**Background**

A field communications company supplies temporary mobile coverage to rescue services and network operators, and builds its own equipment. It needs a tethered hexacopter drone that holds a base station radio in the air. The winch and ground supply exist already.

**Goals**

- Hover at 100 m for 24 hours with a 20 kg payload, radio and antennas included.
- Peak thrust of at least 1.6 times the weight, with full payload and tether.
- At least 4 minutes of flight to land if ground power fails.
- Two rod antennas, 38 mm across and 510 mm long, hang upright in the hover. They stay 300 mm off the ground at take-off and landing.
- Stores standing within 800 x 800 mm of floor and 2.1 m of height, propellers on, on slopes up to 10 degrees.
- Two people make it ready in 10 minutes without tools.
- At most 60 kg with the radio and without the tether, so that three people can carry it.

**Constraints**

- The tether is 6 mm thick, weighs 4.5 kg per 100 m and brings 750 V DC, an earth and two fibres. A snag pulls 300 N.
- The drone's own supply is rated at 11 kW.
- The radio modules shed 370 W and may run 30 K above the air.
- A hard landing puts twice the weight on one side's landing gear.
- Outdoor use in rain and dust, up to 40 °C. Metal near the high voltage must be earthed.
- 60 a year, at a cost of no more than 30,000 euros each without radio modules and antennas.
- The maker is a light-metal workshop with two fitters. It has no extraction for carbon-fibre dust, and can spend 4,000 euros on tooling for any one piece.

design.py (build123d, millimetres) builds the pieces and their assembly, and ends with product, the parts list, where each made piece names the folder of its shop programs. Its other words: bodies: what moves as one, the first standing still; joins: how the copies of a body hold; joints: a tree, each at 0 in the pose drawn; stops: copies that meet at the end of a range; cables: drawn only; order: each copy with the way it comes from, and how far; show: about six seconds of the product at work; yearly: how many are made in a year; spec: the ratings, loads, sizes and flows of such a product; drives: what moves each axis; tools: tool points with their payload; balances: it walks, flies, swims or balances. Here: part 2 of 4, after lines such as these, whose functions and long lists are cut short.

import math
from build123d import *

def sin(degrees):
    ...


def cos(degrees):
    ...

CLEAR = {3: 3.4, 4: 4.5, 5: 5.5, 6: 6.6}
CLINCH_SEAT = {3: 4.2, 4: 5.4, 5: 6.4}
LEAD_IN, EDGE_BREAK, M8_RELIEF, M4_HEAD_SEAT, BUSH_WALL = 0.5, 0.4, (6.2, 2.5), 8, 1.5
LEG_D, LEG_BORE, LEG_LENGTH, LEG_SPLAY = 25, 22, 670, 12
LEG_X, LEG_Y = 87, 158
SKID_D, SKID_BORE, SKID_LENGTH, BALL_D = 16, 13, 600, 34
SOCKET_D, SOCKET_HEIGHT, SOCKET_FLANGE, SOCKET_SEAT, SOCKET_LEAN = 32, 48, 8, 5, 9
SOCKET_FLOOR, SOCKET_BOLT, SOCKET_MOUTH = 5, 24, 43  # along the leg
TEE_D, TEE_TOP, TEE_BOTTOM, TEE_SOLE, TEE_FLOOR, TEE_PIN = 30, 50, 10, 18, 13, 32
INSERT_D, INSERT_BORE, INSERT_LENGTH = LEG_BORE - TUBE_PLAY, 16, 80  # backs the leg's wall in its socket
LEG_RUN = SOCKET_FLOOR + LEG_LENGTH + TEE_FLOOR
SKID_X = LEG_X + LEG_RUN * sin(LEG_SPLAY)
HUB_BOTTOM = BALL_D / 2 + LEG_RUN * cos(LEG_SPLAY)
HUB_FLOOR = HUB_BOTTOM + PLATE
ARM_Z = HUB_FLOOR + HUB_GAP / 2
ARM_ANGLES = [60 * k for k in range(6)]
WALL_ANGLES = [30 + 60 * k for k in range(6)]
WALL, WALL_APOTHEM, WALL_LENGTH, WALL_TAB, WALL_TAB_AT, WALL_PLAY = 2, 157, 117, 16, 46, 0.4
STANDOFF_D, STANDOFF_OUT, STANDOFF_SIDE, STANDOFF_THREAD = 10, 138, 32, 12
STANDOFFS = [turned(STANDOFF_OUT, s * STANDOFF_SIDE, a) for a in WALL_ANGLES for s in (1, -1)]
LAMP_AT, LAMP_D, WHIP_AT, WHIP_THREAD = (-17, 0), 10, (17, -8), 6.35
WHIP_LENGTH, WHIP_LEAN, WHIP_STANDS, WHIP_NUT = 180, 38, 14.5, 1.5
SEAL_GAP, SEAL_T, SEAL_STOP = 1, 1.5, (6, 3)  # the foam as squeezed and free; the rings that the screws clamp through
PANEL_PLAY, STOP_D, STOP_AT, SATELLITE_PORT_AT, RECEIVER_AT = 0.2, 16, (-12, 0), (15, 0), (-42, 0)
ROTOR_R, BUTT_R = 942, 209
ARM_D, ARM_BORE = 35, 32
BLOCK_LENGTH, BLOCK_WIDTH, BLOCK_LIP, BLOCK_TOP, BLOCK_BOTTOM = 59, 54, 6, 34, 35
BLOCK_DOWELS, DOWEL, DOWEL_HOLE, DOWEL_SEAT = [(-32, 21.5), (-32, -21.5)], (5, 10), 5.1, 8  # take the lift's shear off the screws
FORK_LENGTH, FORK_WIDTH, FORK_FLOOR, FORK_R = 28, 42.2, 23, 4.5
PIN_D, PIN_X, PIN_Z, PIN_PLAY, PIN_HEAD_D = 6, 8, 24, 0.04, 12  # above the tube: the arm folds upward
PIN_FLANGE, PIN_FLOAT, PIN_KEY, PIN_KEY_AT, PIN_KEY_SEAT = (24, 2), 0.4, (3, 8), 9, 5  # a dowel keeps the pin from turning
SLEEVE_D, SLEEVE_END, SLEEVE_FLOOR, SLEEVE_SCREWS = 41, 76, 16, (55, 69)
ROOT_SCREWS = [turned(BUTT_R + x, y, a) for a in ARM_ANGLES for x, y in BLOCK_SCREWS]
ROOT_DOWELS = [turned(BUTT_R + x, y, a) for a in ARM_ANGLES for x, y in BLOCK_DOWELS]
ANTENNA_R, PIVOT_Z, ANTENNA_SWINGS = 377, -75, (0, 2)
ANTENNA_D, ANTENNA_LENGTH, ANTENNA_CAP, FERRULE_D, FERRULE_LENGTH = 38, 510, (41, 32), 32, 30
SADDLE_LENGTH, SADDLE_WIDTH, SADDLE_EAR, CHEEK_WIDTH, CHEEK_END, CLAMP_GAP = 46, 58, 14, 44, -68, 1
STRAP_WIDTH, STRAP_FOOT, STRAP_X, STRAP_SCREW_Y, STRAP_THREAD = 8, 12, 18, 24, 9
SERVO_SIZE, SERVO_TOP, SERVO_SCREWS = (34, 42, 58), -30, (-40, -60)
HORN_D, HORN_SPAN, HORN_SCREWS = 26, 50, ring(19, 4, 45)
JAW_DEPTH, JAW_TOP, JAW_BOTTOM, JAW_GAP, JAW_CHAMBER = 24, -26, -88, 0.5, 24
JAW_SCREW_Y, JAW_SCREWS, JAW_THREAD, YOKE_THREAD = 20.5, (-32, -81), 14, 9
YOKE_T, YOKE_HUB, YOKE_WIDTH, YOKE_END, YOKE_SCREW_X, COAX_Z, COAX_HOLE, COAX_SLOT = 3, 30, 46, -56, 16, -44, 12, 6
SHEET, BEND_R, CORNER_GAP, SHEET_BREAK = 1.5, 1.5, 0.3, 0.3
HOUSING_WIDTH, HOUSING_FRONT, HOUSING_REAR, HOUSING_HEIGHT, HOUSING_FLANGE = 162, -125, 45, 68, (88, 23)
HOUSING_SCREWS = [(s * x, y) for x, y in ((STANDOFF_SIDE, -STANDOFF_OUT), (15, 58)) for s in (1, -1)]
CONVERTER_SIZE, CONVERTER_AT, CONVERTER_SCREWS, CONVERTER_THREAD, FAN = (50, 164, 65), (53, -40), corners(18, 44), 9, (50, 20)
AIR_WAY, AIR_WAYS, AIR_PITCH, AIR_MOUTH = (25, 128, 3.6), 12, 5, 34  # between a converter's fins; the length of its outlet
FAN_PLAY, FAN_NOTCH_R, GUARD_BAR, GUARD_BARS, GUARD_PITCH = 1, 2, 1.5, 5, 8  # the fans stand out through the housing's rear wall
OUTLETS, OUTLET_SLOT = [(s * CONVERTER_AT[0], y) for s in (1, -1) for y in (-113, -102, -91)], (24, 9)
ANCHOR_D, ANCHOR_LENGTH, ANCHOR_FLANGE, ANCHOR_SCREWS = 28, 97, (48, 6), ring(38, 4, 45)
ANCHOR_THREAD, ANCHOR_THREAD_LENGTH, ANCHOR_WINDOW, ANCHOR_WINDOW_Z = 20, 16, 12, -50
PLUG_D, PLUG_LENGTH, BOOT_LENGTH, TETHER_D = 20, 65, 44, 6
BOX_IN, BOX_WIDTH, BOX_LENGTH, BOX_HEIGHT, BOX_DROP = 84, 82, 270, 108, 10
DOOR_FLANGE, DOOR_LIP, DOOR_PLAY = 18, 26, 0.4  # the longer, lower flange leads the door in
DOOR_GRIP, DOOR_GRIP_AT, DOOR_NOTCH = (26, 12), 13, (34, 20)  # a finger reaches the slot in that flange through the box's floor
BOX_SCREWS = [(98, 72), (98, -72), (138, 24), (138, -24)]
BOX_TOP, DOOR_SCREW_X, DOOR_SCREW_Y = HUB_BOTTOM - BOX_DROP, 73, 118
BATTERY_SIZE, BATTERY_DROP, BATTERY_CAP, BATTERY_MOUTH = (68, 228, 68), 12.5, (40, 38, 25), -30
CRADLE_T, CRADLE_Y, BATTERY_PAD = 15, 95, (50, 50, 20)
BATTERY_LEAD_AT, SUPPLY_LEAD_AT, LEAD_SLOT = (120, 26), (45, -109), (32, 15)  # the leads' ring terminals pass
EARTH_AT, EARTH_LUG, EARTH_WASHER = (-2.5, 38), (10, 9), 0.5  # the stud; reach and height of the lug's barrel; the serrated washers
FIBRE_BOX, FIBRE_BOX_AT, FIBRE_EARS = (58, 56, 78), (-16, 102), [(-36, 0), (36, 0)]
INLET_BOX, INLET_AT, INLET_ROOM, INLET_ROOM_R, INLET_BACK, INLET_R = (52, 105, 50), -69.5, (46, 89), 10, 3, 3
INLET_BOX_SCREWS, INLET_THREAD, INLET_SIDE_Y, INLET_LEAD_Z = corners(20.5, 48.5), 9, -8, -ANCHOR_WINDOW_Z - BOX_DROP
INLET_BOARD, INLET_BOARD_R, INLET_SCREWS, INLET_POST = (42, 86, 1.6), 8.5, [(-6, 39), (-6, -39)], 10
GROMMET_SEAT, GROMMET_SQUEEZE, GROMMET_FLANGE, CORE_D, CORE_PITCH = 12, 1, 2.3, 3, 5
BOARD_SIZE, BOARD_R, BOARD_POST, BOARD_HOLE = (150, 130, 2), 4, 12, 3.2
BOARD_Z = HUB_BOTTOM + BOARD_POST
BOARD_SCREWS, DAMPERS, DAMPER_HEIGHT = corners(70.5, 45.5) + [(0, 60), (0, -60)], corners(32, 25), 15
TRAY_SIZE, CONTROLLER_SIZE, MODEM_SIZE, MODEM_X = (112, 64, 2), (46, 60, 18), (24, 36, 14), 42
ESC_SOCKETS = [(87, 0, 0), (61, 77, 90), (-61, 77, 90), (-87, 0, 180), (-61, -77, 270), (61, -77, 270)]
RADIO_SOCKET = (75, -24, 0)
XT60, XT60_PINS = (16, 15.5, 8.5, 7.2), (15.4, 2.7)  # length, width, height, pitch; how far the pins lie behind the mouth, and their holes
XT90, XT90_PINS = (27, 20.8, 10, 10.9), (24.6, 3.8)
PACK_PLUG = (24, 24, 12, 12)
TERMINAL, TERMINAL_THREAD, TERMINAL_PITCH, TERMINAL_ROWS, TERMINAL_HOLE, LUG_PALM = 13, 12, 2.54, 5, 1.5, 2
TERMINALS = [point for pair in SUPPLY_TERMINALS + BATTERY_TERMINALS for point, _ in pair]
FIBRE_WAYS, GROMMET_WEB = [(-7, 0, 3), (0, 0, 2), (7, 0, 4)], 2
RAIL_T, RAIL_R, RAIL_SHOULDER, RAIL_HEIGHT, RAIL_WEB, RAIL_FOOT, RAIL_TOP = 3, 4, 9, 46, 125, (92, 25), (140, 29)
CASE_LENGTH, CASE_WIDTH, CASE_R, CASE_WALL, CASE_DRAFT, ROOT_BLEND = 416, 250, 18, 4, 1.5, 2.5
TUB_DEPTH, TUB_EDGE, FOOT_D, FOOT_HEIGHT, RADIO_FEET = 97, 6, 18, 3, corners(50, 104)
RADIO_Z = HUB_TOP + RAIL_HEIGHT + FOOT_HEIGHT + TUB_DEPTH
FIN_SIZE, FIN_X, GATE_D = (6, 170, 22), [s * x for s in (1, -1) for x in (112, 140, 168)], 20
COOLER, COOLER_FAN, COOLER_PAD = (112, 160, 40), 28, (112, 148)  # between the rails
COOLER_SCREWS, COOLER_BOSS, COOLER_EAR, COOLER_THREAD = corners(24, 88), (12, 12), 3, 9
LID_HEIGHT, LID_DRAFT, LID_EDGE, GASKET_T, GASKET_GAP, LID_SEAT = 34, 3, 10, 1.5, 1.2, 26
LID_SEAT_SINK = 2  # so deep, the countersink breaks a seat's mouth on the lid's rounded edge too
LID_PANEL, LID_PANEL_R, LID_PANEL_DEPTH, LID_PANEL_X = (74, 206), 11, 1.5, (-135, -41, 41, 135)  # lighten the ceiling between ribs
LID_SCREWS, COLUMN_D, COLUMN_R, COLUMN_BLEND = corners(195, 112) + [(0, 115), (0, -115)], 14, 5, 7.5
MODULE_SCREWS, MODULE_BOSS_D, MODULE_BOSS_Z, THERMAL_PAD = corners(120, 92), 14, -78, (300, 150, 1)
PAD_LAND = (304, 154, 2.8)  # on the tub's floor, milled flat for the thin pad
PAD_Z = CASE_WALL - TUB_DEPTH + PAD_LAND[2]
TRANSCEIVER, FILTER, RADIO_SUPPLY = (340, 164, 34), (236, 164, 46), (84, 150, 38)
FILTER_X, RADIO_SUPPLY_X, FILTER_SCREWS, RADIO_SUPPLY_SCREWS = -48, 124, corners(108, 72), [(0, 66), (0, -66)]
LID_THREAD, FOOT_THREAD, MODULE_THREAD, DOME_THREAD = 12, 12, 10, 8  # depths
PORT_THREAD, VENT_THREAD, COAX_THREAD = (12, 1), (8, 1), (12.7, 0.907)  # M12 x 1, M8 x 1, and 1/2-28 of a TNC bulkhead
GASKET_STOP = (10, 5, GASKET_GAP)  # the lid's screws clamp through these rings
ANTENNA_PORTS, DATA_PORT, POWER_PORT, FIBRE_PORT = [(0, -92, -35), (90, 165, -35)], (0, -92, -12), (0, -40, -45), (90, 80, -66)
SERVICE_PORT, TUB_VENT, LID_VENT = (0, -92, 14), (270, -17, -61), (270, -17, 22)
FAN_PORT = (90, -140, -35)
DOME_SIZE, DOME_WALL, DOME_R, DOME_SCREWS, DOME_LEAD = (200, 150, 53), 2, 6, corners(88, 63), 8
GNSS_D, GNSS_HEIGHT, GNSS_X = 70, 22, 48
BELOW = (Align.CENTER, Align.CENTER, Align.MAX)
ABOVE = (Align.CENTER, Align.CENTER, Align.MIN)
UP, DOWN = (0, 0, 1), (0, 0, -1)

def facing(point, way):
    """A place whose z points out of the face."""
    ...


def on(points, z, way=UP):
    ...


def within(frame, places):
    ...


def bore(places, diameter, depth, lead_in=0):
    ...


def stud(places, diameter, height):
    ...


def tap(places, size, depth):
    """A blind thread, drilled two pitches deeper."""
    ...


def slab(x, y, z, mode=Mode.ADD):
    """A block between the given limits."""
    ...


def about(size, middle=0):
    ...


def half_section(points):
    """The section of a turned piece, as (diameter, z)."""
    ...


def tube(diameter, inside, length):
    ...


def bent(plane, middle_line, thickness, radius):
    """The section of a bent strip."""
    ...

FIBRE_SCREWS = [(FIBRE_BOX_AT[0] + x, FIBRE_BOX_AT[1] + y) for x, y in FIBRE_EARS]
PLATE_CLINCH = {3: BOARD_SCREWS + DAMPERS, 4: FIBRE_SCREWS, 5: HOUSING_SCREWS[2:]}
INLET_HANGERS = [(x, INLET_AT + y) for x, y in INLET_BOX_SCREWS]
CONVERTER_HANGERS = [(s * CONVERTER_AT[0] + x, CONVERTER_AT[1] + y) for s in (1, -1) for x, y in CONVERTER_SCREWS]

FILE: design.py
def make_saddle_strap():
    with BuildPart() as part:
        with BuildSketch(Plane.YZ) as section:
            Circle(SLEEVE_D / 2)
            Rectangle(SADDLE_WIDTH, 2 * STRAP_FOOT)
            fillet([v for v in section.vertices() if v.Y > 1 and abs(v.X) < SLEEVE_D / 2], 3.5)
            Circle(ARM_D / 2, mode=Mode.SUBTRACT)
            with Locations((0, CLAMP_GAP)):
                Rectangle(2 * SADDLE_WIDTH, SADDLE_WIDTH, align=(Align.CENTER, Align.MAX), mode=Mode.SUBTRACT)
        extrude(amount=STRAP_WIDTH / 2, both=True)
        bore(on([(0, STRAP_SCREW_Y), (0, -STRAP_SCREW_Y)], STRAP_FOOT), CLEAR[4], STRAP_FOOT)
    return part.part


def make_antenna_jaw():
    """Half of the block that grips the antenna; z runs from the pivot."""
    with BuildPart() as part:
        slab((JAW_GAP, JAW_DEPTH), about(HORN_SPAN), (JAW_BOTTOM, JAW_TOP))
        bore(on([(0, 0)], JAW_BOTTOM, DOWN), FERRULE_D, FERRULE_LENGTH)
        bore(on([(0, 0)], JAW_TOP), JAW_CHAMBER, JAW_TOP - JAW_BOTTOM)
        bore([facing((0, HORN_SPAN / 2, COAX_Z), (0, 1, 0))], COAX_HOLE, HORN_SPAN)
        bore([facing((JAW_DEPTH, -JAW_SCREW_Y, z), (1, 0, 0)) for z in JAW_SCREWS], CLEAR[4], JAW_DEPTH)
        tap([facing((JAW_GAP, JAW_SCREW_Y, z), (-1, 0, 0)) for z in JAW_SCREWS], 4, JAW_THREAD)
        tap([facing((YOKE_SCREW_X, s * HORN_SPAN / 2, COAX_Z), (0, s, 0)) for s in (1, -1)], 4, YOKE_THREAD)
    return part.part


def make_yoke_plate():
    with BuildPart() as part:
        with BuildSketch() as outline:
            Polygon((YOKE_HUB / 2, 0), (-YOKE_HUB / 2, 0), (-YOKE_WIDTH / 2, JAW_TOP), (-YOKE_WIDTH / 2, YOKE_END), (YOKE_WIDTH / 2, YOKE_END), (YOKE_WIDTH / 2, JAW_TOP), align=None)
            fillet(outline.vertices().group_by(Axis.Y)[0], 4)
            Circle(YOKE_HUB / 2)
            with Locations((0, COAX_Z)):  # the coaxial lead is laid in with its plugs on
                Rectangle(COAX_SLOT, YOKE_WIDTH, align=(Align.CENTER, Align.MAX), mode=Mode.SUBTRACT)
        extrude(amount=YOKE_T)
        bore(on(HORN_SCREWS, YOKE_T), CLEAR[3], YOKE_T)
        bore(on([(0, 0)], YOKE_T), 8.2, YOKE_T)
        bore(on([(0, COAX_Z)], YOKE_T), COAX_HOLE, YOKE_T)
        bore(on([(YOKE_SCREW_X, COAX_Z), (-YOKE_SCREW_X, COAX_Z)], YOKE_T), CLEAR[4], YOKE_T)
    return part.part


def make_servo_case():
    width, depth, length = SERVO_SIZE
    with BuildPart() as part:
        slab(about(width), about(depth), (SERVO_TOP - length, SERVO_TOP))
        fillet(part.edges().filter_by(Axis.Y), 4)
        bore([facing((0, depth / 2, PIVOT_Z), (0, 1, 0))], 10.1, depth)
        bore([facing((s * width / 2, 0, z), (s, 0, 0)) for s in (1, -1) for z in SERVO_SCREWS], 3, 6)
    return part.part


def make_servo_output():
    """Horn, shaft and idler."""
    face, back = HORN_SPAN / 2, SERVO_SIZE[1] / 2 + 0.05
    with BuildPart() as part:
        Cylinder(5, HORN_SPAN)
        stud([facing((0, 0, s * back), (0, 0, s)) for s in (1, -1)], HORN_D, face - back)
        stud([facing((0, 0, s * face), (0, 0, s)) for s in (1, -1)], 8, 2)
        bore(on(HORN_SCREWS, face) + on(HORN_SCREWS, -face, DOWN), 3, face - back)
    return part.part


def make_antenna():
    (cap, high), end = ANTENNA_CAP, -ANTENNA_LENGTH
    with BuildPart() as part:  # an N socket, 5/8-24, stands on the ferrule
        revolve(half_section([(0, end), (cap - 3, end), (cap, end + 1.5), (cap, end + high), (ANTENNA_D, end + high), (ANTENNA_D, 0), (FERRULE_D, 0),
                              (FERRULE_D, FERRULE_LENGTH), (15.9, FERRULE_LENGTH), (15.9, FERRULE_LENGTH + 8), (0, FERRULE_LENGTH + 8)]), Axis.Z)
    return part.part


def make_coax_plug():
    with BuildPart() as part:
        Cylinder(10, 20, align=ABOVE)
        stud([facing((0, 0, COAX_Z - JAW_BOTTOM - FERRULE_LENGTH), (0, 1, 0))], 9, 20)
        bore(on([(0, 0)], 0, DOWN), 15.9, 8)
    return part.part


# ---------------------------------------------------------------- boxes under the hub
def tray(length, width, depth):
    """A pan of sheet on z = 0; the walls across y close the corners."""
    edge, inner = BEND_R + SHEET, length / 2 - SHEET / 2
    across = width / 2 - SHEET / 2
    with BuildPart() as part:
        extrude(bent(Plane.XZ, [(-inner, depth), (-inner, SHEET / 2), (inner, SHEET / 2), (inner, depth)], SHEET, BEND_R), amount=width / 2 - edge, both=True)
        extrude(bent(Plane.YZ, [(-across, depth), (-across, SHEET / 2), (across, SHEET / 2), (across, depth)], SHEET, BEND_R), amount=length / 2 - edge, both=True)
        for s in (1, -1):
            slab(about(length), (s * width / 2, s * (width / 2 - SHEET)), (edge + SHEET, depth))
            slab((s * length / 2, s * (length / 2 - SHEET)), about(width - 2 * SHEET - 2 * CORNER_GAP), (edge + SHEET, depth))
    return part.part


HOUSING_Y, HOUSING_LENGTH = (HOUSING_FRONT + HOUSING_REAR) / 2, HOUSING_REAR - HOUSING_FRONT
HOUSING_WALL = HOUSING_HEIGHT - BEND_R - SHEET - 1
HOUSING_HOLE = ANCHOR_D + 2
FAN_SILL = HOUSING_HEIGHT - (CONVERTER_SIZE[2] + FAN[0]) / 2 - FAN_PLAY


def fan_notches(sill):
    """Open upward and outward, so that the housing slides up past the fans."""
    inner = CONVERTER_AT[0] - FAN[0] / 2 - FAN_PLAY
    with BuildSketch() as notches:
        with Locations(*[(s * (inner + HOUSING_WIDTH / 2), sill) for s in (1, -1)]):
            RectangleRounded(HOUSING_WIDTH, 2 * HOUSING_HEIGHT, FAN_NOTCH_R, align=(Align.CENTER, Align.MIN))
    return notches.sketch


def make_converter_housing():
    """A cover and air duct: nothing is fixed to it, and it goes on after the wiring."""
    top = HOUSING_HEIGHT - SHEET / 2
    with BuildPart() as part:
        with Locations((0, HOUSING_Y)):
            add(tray(HOUSING_WIDTH, HOUSING_LENGTH, HOUSING_WALL))
        for y, s in ((HOUSING_FRONT, -1), (HOUSING_REAR, 1)):
            wall = y - s * SHEET / 2
            extrude(bent(Plane.YZ, [(wall, HOUSING_WALL - 5), (wall, top), (y + s * HOUSING_FLANGE[1], top)], SHEET, BEND_R), amount=HOUSING_FLANGE[0] / 2, both=True)
        bore(on(HOUSING_SCREWS, HOUSING_HEIGHT), CLEAR[5], SHEET)
        bore(on([(0, 0)], SHEET), HOUSING_HOLE, SHEET)
        with BuildSketch():
            with Locations(*OUTLETS):
                SlotOverall(*OUTLET_SLOT)
        extrude(amount=SHEET, mode=Mode.SUBTRACT)
        with BuildSketch(Plane.XZ.offset(SHEET - HOUSING_REAR)):
            add(fan_notches(FAN_SILL))
        extrude(amount=-SHEET - HOUSING_FLANGE[1], mode=Mode.SUBTRACT)
    return part.part


INLET_WAYS = [((0, INLET_BOX[1] / 2), (0, 1, 0))] + [((s * INLET_BOX[0] / 2, INLET_SIDE_Y), (s, 0, 0)) for s in (1, -1)]
INLET_ENTRIES = [facing((*point, INLET_LEAD_Z), way) for point, way in INLET_WAYS]


def make_inlet_box():
    width, length, height = INLET_BOX
    with BuildPart() as part:
        with BuildSketch():
            RectangleRounded(width, length, INLET_R)
        extrude(amount=height)
        with BuildSketch(Plane.XY.offset(INLET_BACK)):
            RectangleRounded(*INLET_ROOM, INLET_ROOM_R)
        extrude(amount=height, mode=Mode.SUBTRACT)
        bore(INLET_ENTRIES, GROMMET_SEAT, INLET_ROOM_R)
        bore(on(INLET_SCREWS, INLET_BACK), CLINCH_SEAT[3], INLET_BACK)
        tap(on(INLET_BOX_SCREWS, 0, DOWN), 4, INLET_THREAD)
        tap(on(INLET_BOX_SCREWS, height), 3, INLET_THREAD)
    return part.part


def make_inlet_lid():
    with BuildPart() as part:
        with BuildSketch():
            RectangleRounded(*INLET_BOX[:2], INLET_R)
        extrude(amount=WALL)
        bore(on(INLET_BOX_SCREWS, WALL), CLEAR[3], WALL)
    return part.part


def make_inlet_gasket():
    """Lines the whole lid; its corners are cut away round the screws."""
    with BuildPart() as part:
        with BuildSketch():
            Rectangle(*INLET_BOX[:2])
            with Locations(*[(x + math.copysign(SEAL_STOP[0], x), y + math.copysign(SEAL_STOP[0], y)) for x, y in INLET_BOX_SCREWS]):
                RectangleRounded(3 * SEAL_STOP[0], 3 * SEAL_STOP[0], SEAL_STOP[0] / 2, mode=Mode.SUBTRACT)
        extrude(amount=SEAL_T)
    return part.part


def inlet_grommet(wall):
    """Drawn free: the hole squeezes it onto the cores."""
    with BuildPart() as part:
        stud(on([(0, 0)], 0), GROMMET_SEAT + 4, GROMMET_FLANGE)
        stud(on([(0, 0)], 0, DOWN), GROMMET_SEAT + GROMMET_SQUEEZE, wall)
        bore(on([(x, 0) for x in about(CORE_PITCH)], GROMMET_FLANGE), CORE_D, GROMMET_FLANGE + wall)
    return part.part


def brush_edges(part, above=0):
    """Breaks the cut edges above a height, but for round holes. They are brushed in the flat: the piece is too limp for the tumbler."""
    cut = [f for f in part.faces() if f.area < SHEET / 2 * sum(e.length for e in f.edges())]
    skin = {e for f in part.faces() if f not in cut for e in f.edges()}
    chamfer([e for f in cut for e in f.edges() if e in skin and not e.is_closed and e.center().Z > above - 0.01], SHEET_BREAK)


def make_battery_box():
    """Lies on its back: x along the aircraft, y up, z outward."""
    with BuildPart() as part:
        add(tray(BOX_LENGTH, BOX_HEIGHT, BOX_WIDTH))
        top = [facing((y, BOX_HEIGHT / 2, x - BOX_IN), (0, 1, 0)) for x, y in BOX_SCREWS]
        bore(top, CLINCH_SEAT[4], SHEET)
        bore([facing((x, s * BOX_HEIGHT / 2, DOOR_SCREW_X), (0, s, 0)) for x in about(2 * DOOR_SCREW_Y) for s in (1, -1)], CLEAR[3], SHEET)
        with BuildSketch(Plane.XZ.offset(-BOX_HEIGHT / 2)):
            with Locations((BATTERY_LEAD_AT[1], BATTERY_LEAD_AT[0] - BOX_IN)):
                SlotOverall(*LEAD_SLOT)
        extrude(amount=SHEET, mode=Mode.SUBTRACT)
        with BuildSketch(Plane.XZ.offset(BOX_HEIGHT / 2)):
            with Locations((0, BOX_WIDTH)):
                RectangleRounded(DOOR_NOTCH[0], 2 * DOOR_NOTCH[1], DOOR_GRIP[1] / 2)
        extrude(amount=-SHEET, mode=Mode.SUBTRACT)
        brush_edges(part, above=2 * (BEND_R + SHEET))
    return part.part


DOOR_LENGTH, DOOR_HEIGHT = BOX_LENGTH - 2 * SHEET - 2 * DOOR_PLAY, BOX_HEIGHT - 2 * SHEET - 2 * DOOR_PLAY


def make_battery_door():
    side = DOOR_HEIGHT / 2 - SHEET / 2
    with BuildPart() as part:
        extrude(bent(Plane.YZ, [(-side, DOOR_LIP), (-side, SHEET / 2), (side, SHEET / 2), (side, DOOR_FLANGE)], SHEET, BEND_R), amount=DOOR_LENGTH / 2, both=True)
        bore([facing((x, s * DOOR_HEIGHT / 2, BOX_WIDTH - DOOR_SCREW_X), (0, s, 0)) for x in about(2 * DOOR_SCREW_Y) for s in (1, -1)], CLINCH_SEAT[3], SHEET)
        with BuildSketch(Plane.XZ.offset(DOOR_HEIGHT / 2)):
            with Locations((0, DOOR_GRIP_AT)):
                SlotOverall(*DOOR_GRIP)
        extrude(amount=-SHEET, mode=Mode.SUBTRACT)
        brush_edges(part)
    return part.part


def make_box_spacer():
    return tube(STANDOFF_D, CLEAR[4], BOX_DROP)


def make_battery_cradle():
    width, height = BOX_WIDTH - 2 * SHEET, BOX_HEIGHT - 2 * SHEET
    with BuildPart() as part:
        with BuildSketch():
            RectangleRounded(width + 1, height + 1, 4)
            with Locations((0, -BATTERY_DROP)):
                Rectangle(BATTERY_SIZE[0], BATTERY_SIZE[2], mode=Mode.SUBTRACT)
        extrude(amount=CRADLE_T)
    return part.part


def make_battery_pad():
    with BuildPart() as part:
        with BuildSketch():
            RectangleRounded(*BATTERY_PAD[:2], 4)
        extrude(amount=BATTERY_PAD[2])
    return part.part


BATTERY_PLUG = Plane((BATTERY_LEAD_AT[0] - BOX_IN - BOX_WIDTH / 2 - PACK_PLUG[2] / 2, BATTERY_MOUTH, (BATTERY_SIZE[2] + BATTERY_CAP[2]) / 2), x_dir=(0, 1, 0), z_dir=(1, 0, 0)).location


def make_battery():
    """The cap holds its management board, main switch, fuse and socket."""
    (wide, long, high), top = BATTERY_CAP, BATTERY_SIZE[2] / 2
    with BuildPart() as part:
        Box(*BATTERY_SIZE)
        chamfer(part.edges().filter_by(Axis.Y, reverse=True), 3)
        slab(about(wide), (BATTERY_MOUTH - long, BATTERY_MOUTH), (top, top + high))
        with Locations(BATTERY_PLUG):
            add(power_plug(PACK_PLUG), mode=Mode.SUBTRACT)
    return part.part


def make_converter():
    (width, length, height), (fan, thick) = CONVERTER_SIZE, FAN
    fins_end, top_way = length / 2 - AIR_WAY[1], (AIR_PITCH * (AIR_WAYS - 1) - height) / 2
    with BuildPart() as part:
        Box(width, length, height, align=BELOW)
        with Locations(*[(0, fins_end, top_way - AIR_PITCH * k) for k in range(AIR_WAYS)]):  # air runs forward between the fins, and leaves downward
            Box(*AIR_WAY, align=(Align.CENTER, Align.MIN, Align.CENTER), mode=Mode.SUBTRACT)
        slab(about(AIR_WAY[0]), (fins_end - AIR_MOUTH, fins_end), (-height, top_way + AIR_WAY[2] / 2), Mode.SUBTRACT)
        slab(about(fan), (length / 2, length / 2 + thick), about(fan, -height / 2))
        bore([facing((0, length / 2 + thick, -height / 2), (0, 1, 0))], fan - 4, thick)
        stud([facing((0, length / 2, -height / 2), (0, 1, 0))], 20, thick - 2)
        with Locations((0, length / 2 + thick - GUARD_BAR / 2, -height / 2)):
            with GridLocations(GUARD_PITCH, 0, GUARD_BARS, 1):
                Box(GUARD_BAR, GUARD_BAR, fan)
        bore(on(CONVERTER_SCREWS, 0), 4, CONVERTER_THREAD)
    return part.part


def make_tether_anchor():
    (flange, thick), end = ANCHOR_FLANGE, -ANCHOR_LENGTH
    with BuildPart() as part:
        revolve(half_section([(0, 0), (flange, 0), (flange, -thick), (ANCHOR_D, -thick), (ANCHOR_D, end + 1), (ANCHOR_D - 2, end), (0, end)]), Axis.Z)
        bore(on([(0, 0)], 0), ANCHOR_THREAD - 1, ANCHOR_LENGTH)
        bore(on([(0, 0)], end, DOWN), ANCHOR_THREAD, ANCHOR_THREAD_LENGTH)
        bore(on(ANCHOR_SCREWS, 0), 4, thick)
        bore([facing((0, ANCHOR_D / 2, ANCHOR_WINDOW_Z), (0, 1, 0))], ANCHOR_WINDOW, ANCHOR_D)
    return part.part


def make_tether_socket():
    with BuildPart() as part:
        Cylinder(ANCHOR_THREAD / 2, 12, align=ABOVE)
        with BuildSketch():
            RegularPolygon(12, 6, major_radius=False)
        extrude(amount=-3)
        stud([facing((0, 0, -3), DOWN)], 16, 12)
    return part.part


def make_tether_plug():
    with BuildPart() as part:
        revolve(half_section([(0, 0), (PLUG_D + 2, 0), (PLUG_D + 2, -18), (PLUG_D, -19), (PLUG_D, 6 - PLUG_LENGTH), (PLUG_D - 4, -PLUG_LENGTH), (0, -PLUG_LENGTH)]), Axis.Z)
        bore(on([(0, 0)], 0), 16, 13)
    return part.part


def make_tether_boot():
    with BuildPart() as part:
        Cone(5, 7, BOOT_LENGTH, align=BELOW)
    return part.part


def make_fibre_box():
    width, depth, height = FIBRE_BOX
    with BuildPart() as part:
        Box(*FIBRE_BOX, align=BELOW)
        fillet(part.edges().filter_by(Axis.Z), 4)
        slab(about(2 * FIBRE_EARS[1][0] + 14), about(18), (-2, 0))
        bore(on(FIBRE_EARS, 0), CLEAR[4], 2)
        stud(on([(-22, 8), (0, 8)], -height, DOWN), 12, 22)  # capped spare ports
    return part.part


# ---------------------------------------------------------------- avionics
def board(size, holes, radius):
    with BuildPart() as part:
        with BuildSketch():
            RectangleRounded(size[0], size[1], radius)
        extrude(amount=size[2])
        bore(on(holes, size[2]), BOARD_HOLE, size[2])
    return part.part


def make_distribution_board():
    with BuildPart() as part:
        add(board(BOARD_SIZE, BOARD_SCREWS + DAMPERS, BOARD_R))
        for kind, (behind, hole), mouths in ((XT90, XT90_PINS, ESC_SOCKETS), (XT60, XT60_PINS, [RADIO_SOCKET])):
            for x, y, angle in mouths:
                bore(within(Pos(x, y) * Rot(0, 0, angle), on([(-behind, side) for side in about(kind[3])], BOARD_SIZE[2])), hole, BOARD_SIZE[2])
        with BuildSketch():
            with Locations(*TERMINALS):
                with GridLocations(TERMINAL_PITCH, TERMINAL_PITCH, TERMINAL_ROWS, TERMINAL_ROWS):
                    Circle(TERMINAL_HOLE / 2)
        extrude(amount=BOARD_SIZE[2], mode=Mode.SUBTRACT)
    return part.part


def make_inlet_board():
    return board(INLET_BOARD, INLET_SCREWS, INLET_BOARD_R)

def make_controller_tray():
    """It insulates: on its dampers it sways over the batteries' bare terminals."""
    return board(TRAY_SIZE, DAMPERS, 8)


def cased(size):
    with BuildPart() as part:
        Box(*size, align=ABOVE)
        fillet(part.edges().filter_by(Axis.Z), 3)
        chamfer(part.edges().group_by(Axis.Z)[-1], 1)
    return part.part


def make_damper():
    with BuildPart() as part:
        revolve(half_section([(0, -7), (3, -7), (3, 0), (10, 0), (10, 3), (8, DAMPER_HEIGHT / 2), (10, DAMPER_HEIGHT - 3), (10, DAMPER_HEIGHT), (0, DAMPER_HEIGHT)]), Axis.Z)
        bore(on([(0, 0)], DAMPER_HEIGHT), 3, 5)
    return part.part


def power_socket(kind):
    """Its mouth is on x = 0; two bevels key the plug."""
    length, width, height, _ = kind
    with BuildPart() as part:
        slab((-length, 0), about(width), (0, height))
        with BuildSketch(Plane.YZ) as mouth:
            with Locations((0, height / 2)):
                Rectangle(width - 2, height - 2)
            chamfer(mouth.vertices().group_by(Axis.X)[0], 2)
        extrude(amount=-8, mode=Mode.SUBTRACT)
    return part.part


def power_plug(kind):
    _, width, height, _ = kind
    with BuildPart() as part:
        slab((0, 14), about(width), (0, height))
        with BuildSketch(Plane.YZ) as nose:
            with Locations((0, height / 2)):
                Rectangle(width - 2, height - 2)
            chamfer(nose.vertices().group_by(Axis.X)[0], 2)
        extrude(amount=-7.5)
    return part.part


def make_power_terminal():
    with BuildPart() as part:
        Box(TERMINAL, TERMINAL, TERMINAL, align=ABOVE)
        bore(on([(0, 0)], TERMINAL), 6, TERMINAL_THREAD)
    return part.part


def lug_axis(lead):
    return lead[0] / 2 + 1


def ring_terminal(lead):
    """Its barrel lies along x."""
    barrel = TERMINAL / 2 + 3
    with BuildPart() as part:
        with BuildSketch():
            Circle(TERMINAL / 2)
            Rectangle(barrel + 3, lead[0], align=(Align.MIN, Align.CENTER))
        extrude(amount=LUG_PALM)
        stud([facing((barrel, 0, lug_axis(lead)), (1, 0, 0))], lead[0] + 1.6, lead[1] - barrel)
        bore(on([(0, 0)], LUG_PALM), 6.4, LUG_PALM)
    return part.part


def lathed(points):
    with BuildPart() as part:
        revolve(half_section(points), Axis.Z)
    return part.part


def make_lamp():
    return lathed([(0, -12), (LAMP_D, -12), (LAMP_D, 0), (14, 0), (14, 1.5), (11, 4), (6, 5.5), (0, 6)])


def make_stop_button():
    return lathed([(0, -16), (STOP_D, -16), (STOP_D, 0), (20, 0), (20, 4), (12, 4), (12, 9), (24, 9), (24, 14), (16, 17), (0, 17)])


def make_stop_receiver():
    return bulkhead(PORT_THREAD, [(24, 0), (24, 22), (20, 26)])


def bush(hole, length, flange=BUSH_WALL):
    """Lines a cable's hole; the rubber is a little larger than the hole."""
    bore_d, seat = hole - 2 * BUSH_WALL, hole + 0.2
    head = [(hole + 2 * flange, 0), (hole + 2 * flange, flange), (bore_d, flange)] if flange else [(bore_d, 0)]
    return lathed([(bore_d, -length), (seat, -length), (seat, 0), *head])


def slot_bush(length, slot=LEAD_SLOT, flange=BUSH_WALL):
    head = [(2 * flange, flange, Mode.ADD)] if flange else []
    with BuildPart() as part:
        for grow, depth, mode in (*head, (0.2, -length, Mode.ADD), (-2 * BUSH_WALL, length, Mode.SUBTRACT)):
            with BuildSketch():
                SlotOverall(slot[0] + grow, slot[1] + grow)
            extrude(amount=depth, both=mode == Mode.SUBTRACT, mode=mode)
    return part.part


def slot_grommet(length, ways):
    """A web with a hole for each lead closes it; it is slit to the holes."""
    with BuildPart() as part:
        add(slot_bush(length))
        with BuildSketch():
            SlotOverall(LEAD_SLOT[0] - BUSH_WALL, LEAD_SLOT[1] - BUSH_WALL)
            for x, y, lead in ways:
                with Locations((x, y)):
                    Circle(lead / 2, mode=Mode.SUBTRACT)
        extrude(amount=-GROMMET_WEB)
    return part.part


def make_earth_lug():
    reach, high = EARTH_LUG
    with BuildPart() as part:
        with BuildSketch():
            Circle(4)
            Rectangle(4, reach, align=(Align.CENTER, Align.MAX))
            Circle(4.3 / 2, mode=Mode.SUBTRACT)
        extrude(amount=0.8)
        stud(on([(0, -reach)], 0), 5, high)
    return part.part


def make_whip_jack():
    return lathed([(0, -WALL - 8), (5, -WALL - 8), (5, -WALL - 2), (9, -WALL - 2), (9, -WALL), (WHIP_THREAD, -WALL), (WHIP_THREAD, 8), (0, 8)])


def make_whip():
    with BuildPart() as part:
        Cylinder(5, WHIP_STANDS, align=ABOVE)
        with Locations((0, 0, WHIP_STANDS)):
            Sphere(6.5)
        with Locations(facing((0, 0, WHIP_STANDS), (sin(WHIP_LEAN), cos(WHIP_LEAN), 0))):
            Cylinder(6, 45, align=ABOVE)
            Cone(5.5, 4.5, WHIP_LENGTH, align=ABOVE)
        bore(on([(0, 0)], 0, DOWN), WHIP_THREAD, 7)
    return part.part


# ---------------------------------------------------------------- radio
def make_radio_rail():
    """y runs outward from the web's outer face."""
    (foot, out), (top, back) = RAIL_FOOT, RAIL_TOP
    web, high, half = -RAIL_T / 2, RAIL_HEIGHT - RAIL_T / 2, RAIL_HEIGHT / 2
    with BuildPart() as part:
        extrude(bent(Plane.YZ, [(out, RAIL_T / 2), (web, RAIL_T / 2), (web, half)], RAIL_T, RAIL_R), amount=foot / 2, both=True)
        extrude(bent(Plane.YZ, [(web, RAIL_SHOULDER), (web, high), (-back, high)], RAIL_T, RAIL_R), amount=top / 2, both=True)
        bore(on([(s * STANDOFF_SIDE, STANDOFF_OUT - RAIL_WEB) for s in (1, -1)], RAIL_T), CLEAR[5], RAIL_T)
        bore(on([(x, y - RAIL_WEB) for x, y in RADIO_FEET[:2]], RAIL_HEIGHT), CLEAR[6], RAIL_T)
    return part.part


def port(where, slope):
    """A place on the outer wall of tub (slope below 0) or lid, square to it."""
    angle, along, z = where
    out = (CASE_WIDTH if angle % 180 else CASE_LENGTH) / 2 - z * math.tan(math.radians(slope))
    return Rot(0, 0, angle) * Pos(out, along, z) * Rot(0, 90 - slope, 0)


def cast_shell(height, slope, edge, stock):
    """A drafted pan, open at z = 0 and closed at z = height, with a column in its wall for each lid screw; stock heightens its rim."""
    way = math.copysign(1, height)
    with BuildSketch() as rim:
        RectangleRounded(CASE_LENGTH, CASE_WIDTH, CASE_R)
    with BuildSketch() as room:
        Rectangle(CASE_LENGTH - 2 * CASE_WALL, CASE_WIDTH - 2 * CASE_WALL)
        for x, y in LID_SCREWS:
            with Locations((x + math.copysign(COLUMN_D, x) * bool(x), y + math.copysign(COLUMN_D, y))):
                RectangleRounded(COLUMN_D * (3 if x else 1), 3 * COLUMN_D, COLUMN_R, mode=Mode.SUBTRACT)
        fillet([v for v in room.vertices() if abs(v.X) > CASE_LENGTH / 2 - CASE_WALL - 0.1 or abs(v.Y) > CASE_WIDTH / 2 - CASE_WALL - 0.1], COLUMN_BLEND)
    with BuildPart() as part:
        for outline, inset, radius, mode in ((rim, 0, edge, Mode.ADD), (room, CASE_WALL, edge / 2, Mode.SUBTRACT)):
            with BuildPart(mode=mode) as pan:
                extrude(outline.sketch, amount=abs(height) - inset, dir=(0, 0, way))
                draft(pan.faces().filter_by(Plane.XY, reverse=True), Plane((0, 0, 0), z_dir=(0, 0, way)), slope)
                fillet(pan.edges().group_by(Axis.Z)[-1 if way > 0 else 0], radius)
        if stock:
            extrude(rim.sketch - room.sketch, amount=stock, dir=(0, 0, -way))
    return part.part


def cast_boss(points, diameter, foot, top, stock=0):
    """Stands from z = foot to z = top, where it has the diameter, and widens toward its foot."""
    way, slope = math.copysign(1, top - foot), math.tan(math.radians(CASE_DRAFT))
    with Locations(*on(points, foot, (0, 0, way))):
        Cone(diameter / 2 + slope * abs(top - foot), diameter / 2 - slope * stock, abs(top - foot) + stock, align=ABOVE)


def blend_roots(part, z):
    """Rounds the roots of what stands on the flat at this height."""
    flat = max((f for f in part.faces().filter_by(Plane.XY) if abs(f.center().Z - z) < 0.01), key=lambda f: f.area)
    fillet([e for wire in flat.inner_wires() for e in wire.edges()], ROOT_BLEND)


def break_rim(part):
    rim = max((f for f in part.faces().filter_by(Plane.XY) if abs(f.center().Z) < 0.01), key=lambda f: f.area)
    chamfer(rim.outer_wire().edges(), EDGE_BREAK)


def tub_casting(stock=0):
    floor = CASE_WALL - TUB_DEPTH
    with BuildPart() as part:
        add(cast_shell(-TUB_DEPTH, CASE_DRAFT, TUB_EDGE, stock))
        cast_boss(RADIO_FEET, FOOT_D - 3, floor - 1, floor + 11)
        cast_boss(MODULE_SCREWS, MODULE_BOSS_D, floor - 1, MODULE_BOSS_Z, stock)
        cast_boss(RADIO_FEET, FOOT_D, 1 - TUB_DEPTH, -TUB_DEPTH - FOOT_HEIGHT, stock)
        with BuildSketch(Plane.XY.offset(-TUB_DEPTH)):
            with Locations(*[(x, 0) for x in FIN_X]):
                SlotOverall(FIN_SIZE[1], FIN_SIZE[0], rotation=90)
        extrude(amount=FIN_SIZE[2], dir=DOWN, taper=3)
        with BuildSketch(Plane.XY.offset(-TUB_DEPTH)):
            RectangleRounded(*COOLER_PAD, 6)
        extrude(amount=FOOT_HEIGHT + stock, dir=DOWN, taper=3)
        with BuildSketch(Plane.XY.offset(floor)):
            RectangleRounded(*PAD_LAND[:2], 6)
        extrude(amount=PAD_LAND[2] + stock, taper=3)
        cast_boss(COOLER_SCREWS, COOLER_BOSS[0], 1 - TUB_DEPTH, -TUB_DEPTH - COOLER_BOSS[1], stock)
        blend_roots(part, -TUB_DEPTH)
        blend_roots(part, floor)
    return part.part


TUB_PORTS = [(p, COAX_THREAD) for p in ANTENNA_PORTS] + [(p, PORT_THREAD) for p in (DATA_PORT, POWER_PORT, FIBRE_PORT, FAN_PORT)] + [(TUB_VENT, VENT_THREAD)]
LID_PORTS = [(SERVICE_PORT, COAX_THREAD), (LID_VENT, VENT_THREAD)]


def make_radio_tub():
    with BuildPart() as part:
        add(tub_casting())
        break_rim(part)
        tap(on(LID_SCREWS, 0), 4, LID_THREAD)
        tap(on(MODULE_SCREWS, MODULE_BOSS_Z), 5, MODULE_THREAD)
        tap(on(RADIO_FEET, -TUB_DEPTH - FOOT_HEIGHT, DOWN), 6, FOOT_THREAD)
        tap(on(COOLER_SCREWS, -TUB_DEPTH - COOLER_BOSS[1], DOWN), 4, COOLER_THREAD)
        for where, (size, _) in TUB_PORTS:
            bore([port(where, -CASE_DRAFT)], size, CASE_WALL + 1)
    return part.part


def lid_casting(stock=0):
    ceiling = LID_HEIGHT - CASE_WALL
    with BuildPart() as part:
        add(cast_shell(LID_HEIGHT, LID_DRAFT, LID_EDGE, stock))
        cast_boss(DOME_SCREWS, 12, ceiling + 1, ceiling - 9)
        blend_roots(part, ceiling)
    return part.part


def lid_panels():
    with BuildSketch(Plane.XY.offset(LID_HEIGHT - CASE_WALL)) as panels:
        with Locations(*[(x, 0) for x in LID_PANEL_X]):
            RectangleRounded(*LID_PANEL, LID_PANEL_R)
    return panels.sketch


def make_radio_lid():
    with BuildPart() as part:
        add(lid_casting())
        break_rim(part)
        extrude(lid_panels(), amount=LID_PANEL_DEPTH, mode=Mode.SUBTRACT)
        bore(on(LID_SCREWS, LID_HEIGHT), M4_HEAD_SEAT, LID_HEIGHT - LID_SEAT, LID_SEAT_SINK)
        bore(on(LID_SCREWS, LID_HEIGHT), CLEAR[4], LID_HEIGHT)
        tap(on(DOME_SCREWS, LID_HEIGHT), 4, DOME_THREAD)
        for where, (size, _) in LID_PORTS:
            bore([port(where, LID_DRAFT)], size, CASE_WALL + 1)
    return part.part


def make_radio_gasket():
    with BuildPart() as part:
        with BuildSketch():
            RectangleRounded(CASE_LENGTH, CASE_WIDTH, CASE_R)
            RectangleRounded(CASE_LENGTH - 2 * CASE_WALL, CASE_WIDTH - 2 * CASE_WALL, CASE_R - CASE_WALL, mode=Mode.SUBTRACT)
            with Locations(*LID_SCREWS):
                Circle(COLUMN_D / 2 + 1)
                Circle(GASKET_STOP[0] / 2, mode=Mode.SUBTRACT)
        extrude(amount=GASKET_T)
    return part.part


def make_dome():
    """Covers the satellite antennas."""
    length, width, height = DOME_SIZE
    with BuildPart() as part:
        for inset, mode in ((0, Mode.ADD), (DOME_WALL, Mode.SUBTRACT)):
            with BuildPart(mode=mode) as shell:
                with BuildSketch():
                    RectangleRounded(length - 2 * inset, width - 2 * inset, DOME_R - inset)
                extrude(amount=height - inset)
                chamfer(shell.edges().group_by(Axis.Z)[-1], 2 - inset / 2)
        stud(on(DOME_SCREWS, 0), 13, height - DOME_WALL)
        bore(on(DOME_SCREWS, height), 8.5, height - 6)
        bore(on(DOME_SCREWS, height), CLEAR[4], height)
        bore([facing((0, width / 2, DOME_LEAD), (0, 1, 0))], DOME_LEAD + 2, DOME_WALL)
    return part.part


def make_satellite_antenna():
    return lathed([(0, 0), (GNSS_D, 0), (GNSS_D, GNSS_HEIGHT - 8), (GNSS_D - 16, GNSS_HEIGHT), (0, GNSS_HEIGHT)])


MODULE_Z = PAD_Z + 0.7 * THERMAL_PAD[2]  # the pad's squeeze takes up what milling leaves
MODULE_EAR = MODULE_BOSS_Z - MODULE_Z
TOP_SCREWS = [(FILTER_X + x, y) for x, y in FILTER_SCREWS] + [(RADIO_SUPPLY_X + x, y) for x, y in RADIO_SUPPLY_SCREWS]


def make_transceiver():
    with BuildPart() as part:
        add(cased(TRANSCEIVER))
        for x in about(2 * MODULE_SCREWS[0][0]):
            slab(about(20, x), about(2 * MODULE_SCREWS[0][1] + 16), (MODULE_EAR, MODULE_EAR + 4))
        bore(on(MODULE_SCREWS, MODULE_EAR + 4), CLEAR[5], 4)
        bore(on(TOP_SCREWS, TRANSCEIVER[2]), 4, 10)
    return part.part


def stacked(size, screws):
    """A module that is screwed down through wells."""
    with BuildPart() as part:
        add(cased(size))
        bore(on(screws, size[2]), 10, size[2] - 5)
        bore(on(screws, size[2]), CLEAR[4], size[2])
    return part.part


def make_filter():
    with BuildPart() as part:
        add(stacked(FILTER, FILTER_SCREWS))
        with Locations((0, 0, FILTER[2])):  # tuning screws
            with GridLocations(36, 36, 6, 4):
                Cylinder(3, 4, align=ABOVE)
    return part.part


def make_thermal_pad():
    with BuildPart() as part:
        Box(*THERMAL_PAD, align=ABOVE)
    return part.part


def make_radio_cooler():
    (length, width, height), seat = COOLER, FOOT_HEIGHT - COOLER_BOSS[1]
    with BuildPart() as part:
        Box(length, width, height, align=BELOW)
        with Locations((0, 0, -5)):
            with GridLocations(0, 8, 1, 19):
                Box(length, 6.8, height - 6, align=BELOW, mode=Mode.SUBTRACT)
        slab((length / 2, length / 2 + COOLER_FAN), about(width), (-height, 0))
        fans = [facing((length / 2 + COOLER_FAN, height * (k - 1.5), -height / 2), (1, 0, 0)) for k in range(4)]
        bore(fans, height - 3, COOLER_FAN)
        stud(within(Pos(-COOLER_FAN, 0, 0), fans), height / 2, COOLER_FAN - 2)
        for x, y in COOLER_SCREWS:
            slab(about(COOLER_BOSS[0], x), (math.copysign(width / 2, y), y + math.copysign(COOLER_BOSS[0] / 2, y)), (seat - COOLER_EAR, seat))
        bore(on(COOLER_SCREWS, seat), CLEAR[4], COOLER_EAR)
    return part.part


def bulkhead(mount, outside):
    return lathed([(0, -10), (mount[0], -10), (mount[0], 0), *outside, (0, outside[-1][1])])


# ---------------------------------------------------------------- standard parts
HEADS = {3: (5.5, 3), 4: (7, 4), 5: (8.5, 5), 6: (10, 6)}
BUTTONS = {3: (5.7, 1.65), 4: (7.6, 2.2)}


def screw(size, length, button=False):
    head, high = (BUTTONS if button else HEADS)[size]
    crown = [(head, 0.15 * high), (0.85 * head, 0.6 * high), (0.5 * head, high)] if button else [(head, 0.9 * high), (0.9 * head, high)]
    with BuildPart() as part:
        revolve(half_section([(0, -length), (0.77 * size, -length), (size, 0.12 * size - length), (size, 0), (head, 0), *crown, (0, high)]), Axis.Z)
        with BuildSketch(Plane.XY.offset(high)):
            RegularPolygon((0.31 if button else 0.4) * size, 6, major_radius=False)
        extrude(amount=-0.55 * high, mode=Mode.SUBTRACT)
    return part.part


def nut(size, flats, high, crown, deep):
    with BuildPart() as part:
        with BuildSketch():
            RegularPolygon(flats / 2, 6, major_radius=False)
        extrude(amount=high)
        revolve(half_section([(0, high), *crown, (0, crown[-1][1])]), Axis.Z)
        bore(on([(0, 0)], 0, DOWN), size, deep)
    return part.part


def clinch_nut(size, body, high):
    seat = CLINCH_SEAT[size]
    return lathed([(size, -0.9), (seat, -0.9), (seat, 0), (body, 0), (body, high), (size, high)])


def dowel(d, length):
    return lathed([(0, 0), (0.8 * d, 0), (d, 0.1 * d), (d, length - 0.1 * d), (0.8 * d, length), (0, length)])


# ---------------------------------------------------------------- places, in the order of assembly
PLACES, BODIES, JOINS, ORDER = {}, {"frame": []}, [], []
X, Y, Z = Vector(1, 0, 0), Vector(0, 1, 0), Vector(0, 0, 1)


def way_of(place, way):
    return (place * Pos(way)).position - place.position


def listed(vector):
    return [round(v, 4) + 0 for v in vector]


def name_copies(piece, places, body):
    known = PLACES.setdefault(piece, [])
    names = [f"{piece}-{len(known) + k + 1}" for k in range(len(places))]
    known.extend(places)
    BODIES.setdefault(body, []).extend(names)
    return names


def step(steps, names, way=None, travel=0):
    steps.append({"put": names, **({"from": listed(way), "travel": travel} if way else {})})


def put(steps, piece, places, way=None, travel=0, body="frame"):
    """Adds copies of a piece, which come from the given way."""
    names = name_copies(piece, places if isinstance(places, list) else [places], body)
    step(steps, names, way, travel)
    return names if isinstance(places, list) else names[0]


def drive_in(steps, size, length, places, body="frame", kind="Screw"):
    # Screws in tapped metal go in with removable thread locker, which only the rotor's retainer screw lists as a join
    return put(steps, f"{kind} M{size}x{length}", places, way_of(places[0], Z), length + 5, body)


def put_group(steps, name, group, way, travel):
    steps.append({"group": name, "steps": group})
    step(steps, ["@" + name], way, travel)


def join(copies, other, how):
    JOINS.extend([copy, other, how] for copy in (copies if isinstance(copies, list) else [copies]))


ARMS = [Rot(0, 0, a) * Pos(0, 0, ARM_Z) for a in ARM_ANGLES]
WALLS = {a: Rot(0, 0, a) * Plane((WALL_APOTHEM - WALL / 2, 0, ARM_Z), x_dir=Y, z_dir=X).location for a in WALL_ANGLES}
SIDES = [Rot(0, 0, 0), Rot(0, 0, 180)]
ANTENNA_ARMS = (0, 3)
HOUSING_Z, BOARD_TOP = HUB_BOTTOM - HOUSING_HEIGHT, BOARD_Z + BOARD_SIZE[2]
TRAY_TOP, TERMINAL_TOP = BOARD_TOP + DAMPER_HEIGHT + TRAY_SIZE[2], BOARD_TOP + TERMINAL
INLET = Pos(0, INLET_AT, BOX_TOP) * Rot(0, 180, 0)
SOCKET_Z = HUB_BOTTOM - ANCHOR_LENGTH
BATTERY = Pos(BOX_IN + BOX_WIDTH / 2, 0, BOX_TOP - BOX_HEIGHT / 2 - BATTERY_DROP)
RADIO, LID = Pos(0, 0, RADIO_Z), Pos(0, 0, RADIO_Z + GASKET_GAP)


def pin_blocks(z, out):
    """The dowels are tight in the blocks; the plates lift off them."""
    for k, pin in enumerate(put(ORDER, "Block dowel", on(ROOT_DOWELS, z, -out), out, 15)):
        join(pin, f"Root block-{k // len(BLOCK_DOWELS) + 1}", "press")


def earth_screws(size, length, places):
    """Serrated washers cut through the coat, and the threads are bare: each such screw bonds its piece to the earthed plate."""
    out = way_of(places[0], Z)
    put(ORDER, f"Serrated washer M{size}", places, out, 10)
    drive_in(ORDER, size, length, [place * Pos(0, 0, EARTH_WASHER) for place in places])


def place_lower_hub():
    plate = put(ORDER, "Lower plate", Pos(0, 0, HUB_BOTTOM))
    join(put(ORDER, "Board post", on(PLATE_CLINCH[3], HUB_BOTTOM), -Z, 20), plate, "press")
    for size in (4, 5):
        join(put(ORDER, f"Clinch nut M{size}", on(PLATE_CLINCH[size], HUB_FLOOR), Z, 10), plate, "press")
    join(put(ORDER, "Earth stud", facing((*EARTH_AT, HUB_FLOOR), DOWN), Z, 15), plate, "press")  # the plate is bare round it
    join(put(ORDER, "Panel bush", Pos(0, 0, HUB_FLOOR), Z, 10), plate, "press")
    for arm in ARMS:
        root = arm * Pos(BUTT_R, 0, 0)
        block = put(ORDER, "Root block", root, Z, 50)
        join([put(ORDER, "Fold bush", root * facing((0, 0, 0), X), way_of(arm, X), FORK_LENGTH + 15),
              put(ORDER, "Pin key", root * facing((PIN_X, BLOCK_WIDTH / 2 - PIN_KEY_SEAT, PIN_Z - PIN_KEY_AT), Y), way_of(arm, Y), 10)], block, "press")
    pin_blocks(HUB_BOTTOM, -Z)
    drive_in(ORDER, 4, 12, on(ROOT_SCREWS[:4] + ROOT_SCREWS[12:16], HUB_BOTTOM, DOWN))
    put(ORDER, "Right leg socket", [side * Pos(LEG_X, LEG_Y, HUB_BOTTOM) for side in SIDES], -Z, 20)
    put(ORDER, "Left leg socket", [side * Pos(LEG_X, -LEG_Y, HUB_BOTTOM) for side in SIDES], -Z, 20)
    drive_in(ORDER, 4, 16, on(ROOT_SCREWS[4:12] + ROOT_SCREWS[16:], HUB_BOTTOM - SOCKET_SEAT, DOWN))
    put(ORDER, "Standoff", on(STANDOFFS, HUB_FLOOR), Z, 20)
    drive_in(ORDER, 5, 12, on([p for p in STANDOFFS if p[1] > 1 - STANDOFF_OUT], HUB_BOTTOM, DOWN))


def place_landing_gear():
    for k, side in enumerate(SIDES):
        gear, skid = [], side * Pos(SKID_X, 0, BALL_D / 2) * Rot(0, -LEG_SPLAY, 0)
        tube_name = put(gear, "Skid tube", skid * Pos(0, SKID_LENGTH / 2, 0) * Rot(90, 0, 0))
        for s, hand in ((1, "Right"), (-1, "Left")):
            foot, out = skid * Pos(0, s * LEG_Y, 0), way_of(skid, Y * s)
            tee = put(gear, "Skid tee", foot, out, SKID_LENGTH / 2 - LEG_Y + TEE_D)
            leg = put(gear, "Leg tube", foot * Pos(0, 0, TEE_FLOOR), way_of(skid, Z), TEE_TOP)
            join([tube_name, leg], tee, "glue")
            insert = put(gear, "Leg insert", foot * Pos(0, 0, TEE_FLOOR + LEG_LENGTH) * Rot(0, 180, 0), way_of(skid, Z), INSERT_LENGTH + 5)
            join([insert, f"{hand} leg socket-{k + 1}"], leg, "glue")
            join(put(gear, "Tee pin", [foot * facing((-TEE_D / 2, 0, z), X) for z in (0, TEE_PIN)], way_of(skid, X), TEE_D + 5), tee, "press")
            join(put(gear, "Skid ball", skid * facing((0, s * SKID_LENGTH / 2, 0), Y * s), out, BALL_D), tube_name, "press")
        put_group(ORDER, f"landing gear {k + 1}", gear, way_of(skid, -Z), SOCKET_HEIGHT + 10)
        for s in (1, -1):
            head, out = skid * Pos(0, s * LEG_Y, LEG_RUN - SOCKET_BOLT), Y * -s
            drive_in(ORDER, 4, 40, [head * facing(out * (SOCKET_D / 2), out)])
            put(ORDER, "Lock nut M4", head * facing(out * (-SOCKET_D / 2), -out), way_of(skid, -out), 10)


def place_supply():
    """The 750 V side is wired from below, in the open; lid and housing go on after."""
    post, case, top = [], [], INLET_BOX[2]
    anchor = put(post, "Tether anchor", Pos(0, 0, HUB_BOTTOM))
    put(post, "Tether socket", Pos(0, 0, SOCKET_Z), -Z, 20)  # its potted tails turn with it, and are then drawn out of the windows
    for out in (Y, -Y):  # these bushes are packed with silicone
        join(put(post, "Anchor bush", facing(out * (ANCHOR_D / 2 - 1) + Z * (HUB_BOTTOM + ANCHOR_WINDOW_Z), out), out, 10), anchor, "press")
    put_group(ORDER, "anchor", post, -Z, 20)
    earth_screws(4, 10, on(ANCHOR_SCREWS, HUB_FLOOR))
    put(ORDER, "Earth lug", Pos(*EARTH_AT, HUB_BOTTOM) * Rot(0, 180, 0), -Z, 12)
    put(ORDER, "Lock nut M4", facing((*EARTH_AT, HUB_BOTTOM - 0.8), DOWN), -Z, 12)
    box = put(case, "Inlet box", INLET)
    join(put(case, "Inlet post", within(INLET, on(INLET_SCREWS, 0)), Z, 15), box, "press")
    put(case, "Inlet board", INLET * Pos(0, 0, INLET_POST), -Z, top)
    drive_in(case, 3, 6, within(INLET, on(INLET_SCREWS, INLET_POST + INLET_BOARD[2])), kind="Button screw")
    for point, way in INLET_WAYS:
        piece = "Inlet grommet" if way[0] else "Tether grommet"
        join(put(case, piece, INLET * Plane((*point, INLET_LEAD_Z), x_dir=Z.cross(Vector(way)), z_dir=way).location, way_of(INLET, way), 15), box, "press")
    put(case, "Box spacer", on(INLET_HANGERS, BOX_TOP), Z, 10)
    put_group(ORDER, "inlet", case, -Z, ANCHOR_LENGTH + 20)
    earth_screws(4, 20, on(INLET_HANGERS, HUB_FLOOR))
    for s in (1, -1):  # each presses a grommet against the box, so that its leads never lie in the open
        converter = name_copies("Converter", [Pos(s * CONVERTER_AT[0], CONVERTER_AT[1], HUB_BOTTOM)], "frame")
        ORDER.append({"put": converter, "path": [[s * 5, 0, 0], [0, 0, -ANCHOR_LENGTH - 20]]})
    earth_screws(4, 10, on(CONVERTER_HANGERS, HUB_FLOOR))
    put(ORDER, "Inlet gasket", INLET * Pos(0, 0, top + (SEAL_GAP - SEAL_T) / 2), -Z, 20)
    put(ORDER, "Seal stop", within(INLET, on(INLET_BOX_SCREWS, top)), -Z, 20)
    put(ORDER, "Inlet lid", INLET * Pos(0, 0, top + SEAL_GAP), -Z, 20)
    drive_in(ORDER, 3, 10, within(INLET, on(INLET_BOX_SCREWS, top + SEAL_GAP + WALL)), kind="Button screw")
    put(ORDER, "Converter housing", Pos(0, 0, HOUSING_Z), -Z, ANCHOR_LENGTH + 25)
    drive_in(ORDER, 5, 12, on(HOUSING_SCREWS[:2], HUB_BOTTOM - SHEET, DOWN))
    earth_screws(5, 8, on(HOUSING_SCREWS[2:], HUB_BOTTOM - SHEET, DOWN))
    put(ORDER, "Fibre box", Pos(*FIBRE_BOX_AT, HUB_BOTTOM), -Z, 100)
    drive_in(ORDER, 4, 8, on(FIBRE_SCREWS, HUB_BOTTOM - 2, DOWN))
    for k, side in enumerate(SIDES):
        out, middle = way_of(side, X), BOX_TOP - BOX_HEIGHT / 2
        case, pack, lid = [], [], []
        box = put(case, "Battery box", side * Plane((BOX_IN, 0, middle), x_dir=Y, z_dir=X).location)
        join(put(case, "Clinch nut M4", within(side, on(BOX_SCREWS, BOX_TOP - SHEET, DOWN)), -Z, 5), box, "press")
        put(case, "Box spacer", within(side, on(BOX_SCREWS, BOX_TOP)), Z, 10)
        put_group(ORDER, f"battery box {k + 1}", case, -Z, BOX_HEIGHT + 20)
        drive_in(ORDER, 4, 20, within(side, on(BOX_SCREWS, HUB_FLOOR)))
        centre = side * Pos(BOX_IN + BOX_WIDTH / 2, 0, middle)
        battery = put(pack, "Battery", side * BATTERY)
        for s in (1, -1):
            join(put(pack, "Battery cradle", centre * Pos(0, s * CRADLE_Y + CRADLE_T / 2, 0) * Rot(90, 0, 0), way_of(side, Y * s), 40), battery, "glue")
            join(put(pack, "Battery pad", side * BATTERY * facing((0, s * BATTERY_SIZE[1] / 2, 0), Y * s), way_of(side, Y * s), 10), battery, "glue")
        put_group(ORDER, f"battery {k + 1}", pack, out, BOX_WIDTH + 10)
        join(put(ORDER, "Battery plug", side * BATTERY * BATTERY_PLUG, way_of(side, Y), 10), battery, "press")  # holds by its sprung contacts
        door = put(lid, "Battery door", side * Plane((BOX_IN + BOX_WIDTH, 0, middle), x_dir=-Y, z_dir=-X).location)
        points = [(BOX_IN + DOOR_SCREW_X, y) for y in about(2 * DOOR_SCREW_Y)]
        for s in (1, -1):
            join(put(lid, "Clinch nut M3", within(side, on(points, middle + s * (DOOR_HEIGHT / 2 - SHEET), Z * -s)), Z * -s, 5), door, "press")
        put_group(ORDER, f"battery door {k + 1}", lid, out, DOOR_LIP + 10)
        for s in (1, -1):
            drive_in(ORDER, 3, 6, within(side, on(points, middle + s * BOX_HEIGHT / 2, Z * s)), kind="Button screw")
    # Slit to their holes, the grommets close round the leads once these are through
    for piece, places in (("Supply grommet", [Pos(s * SUPPLY_LEAD_AT[0], SUPPLY_LEAD_AT[1], HUB_FLOOR) * Rot(0, 0, 90 - 90 * s) for s in (1, -1)]),
                          ("Fibre grommet", Pos(*FIBRE_BOX_AT, HUB_FLOOR)),
                          ("Battery grommet", [side * Pos(*BATTERY_LEAD_AT, HUB_FLOOR) * Rot(0, 0, 90) for side in SIDES])):
        join(put(ORDER, piece, places, Z, 20), "Lower plate-1", "press")


def lug_frame(terminal, drop):
    return Plane((*terminal, TERMINAL_TOP), x_dir=Vector(drop) - Vector(terminal), z_dir=Z).location
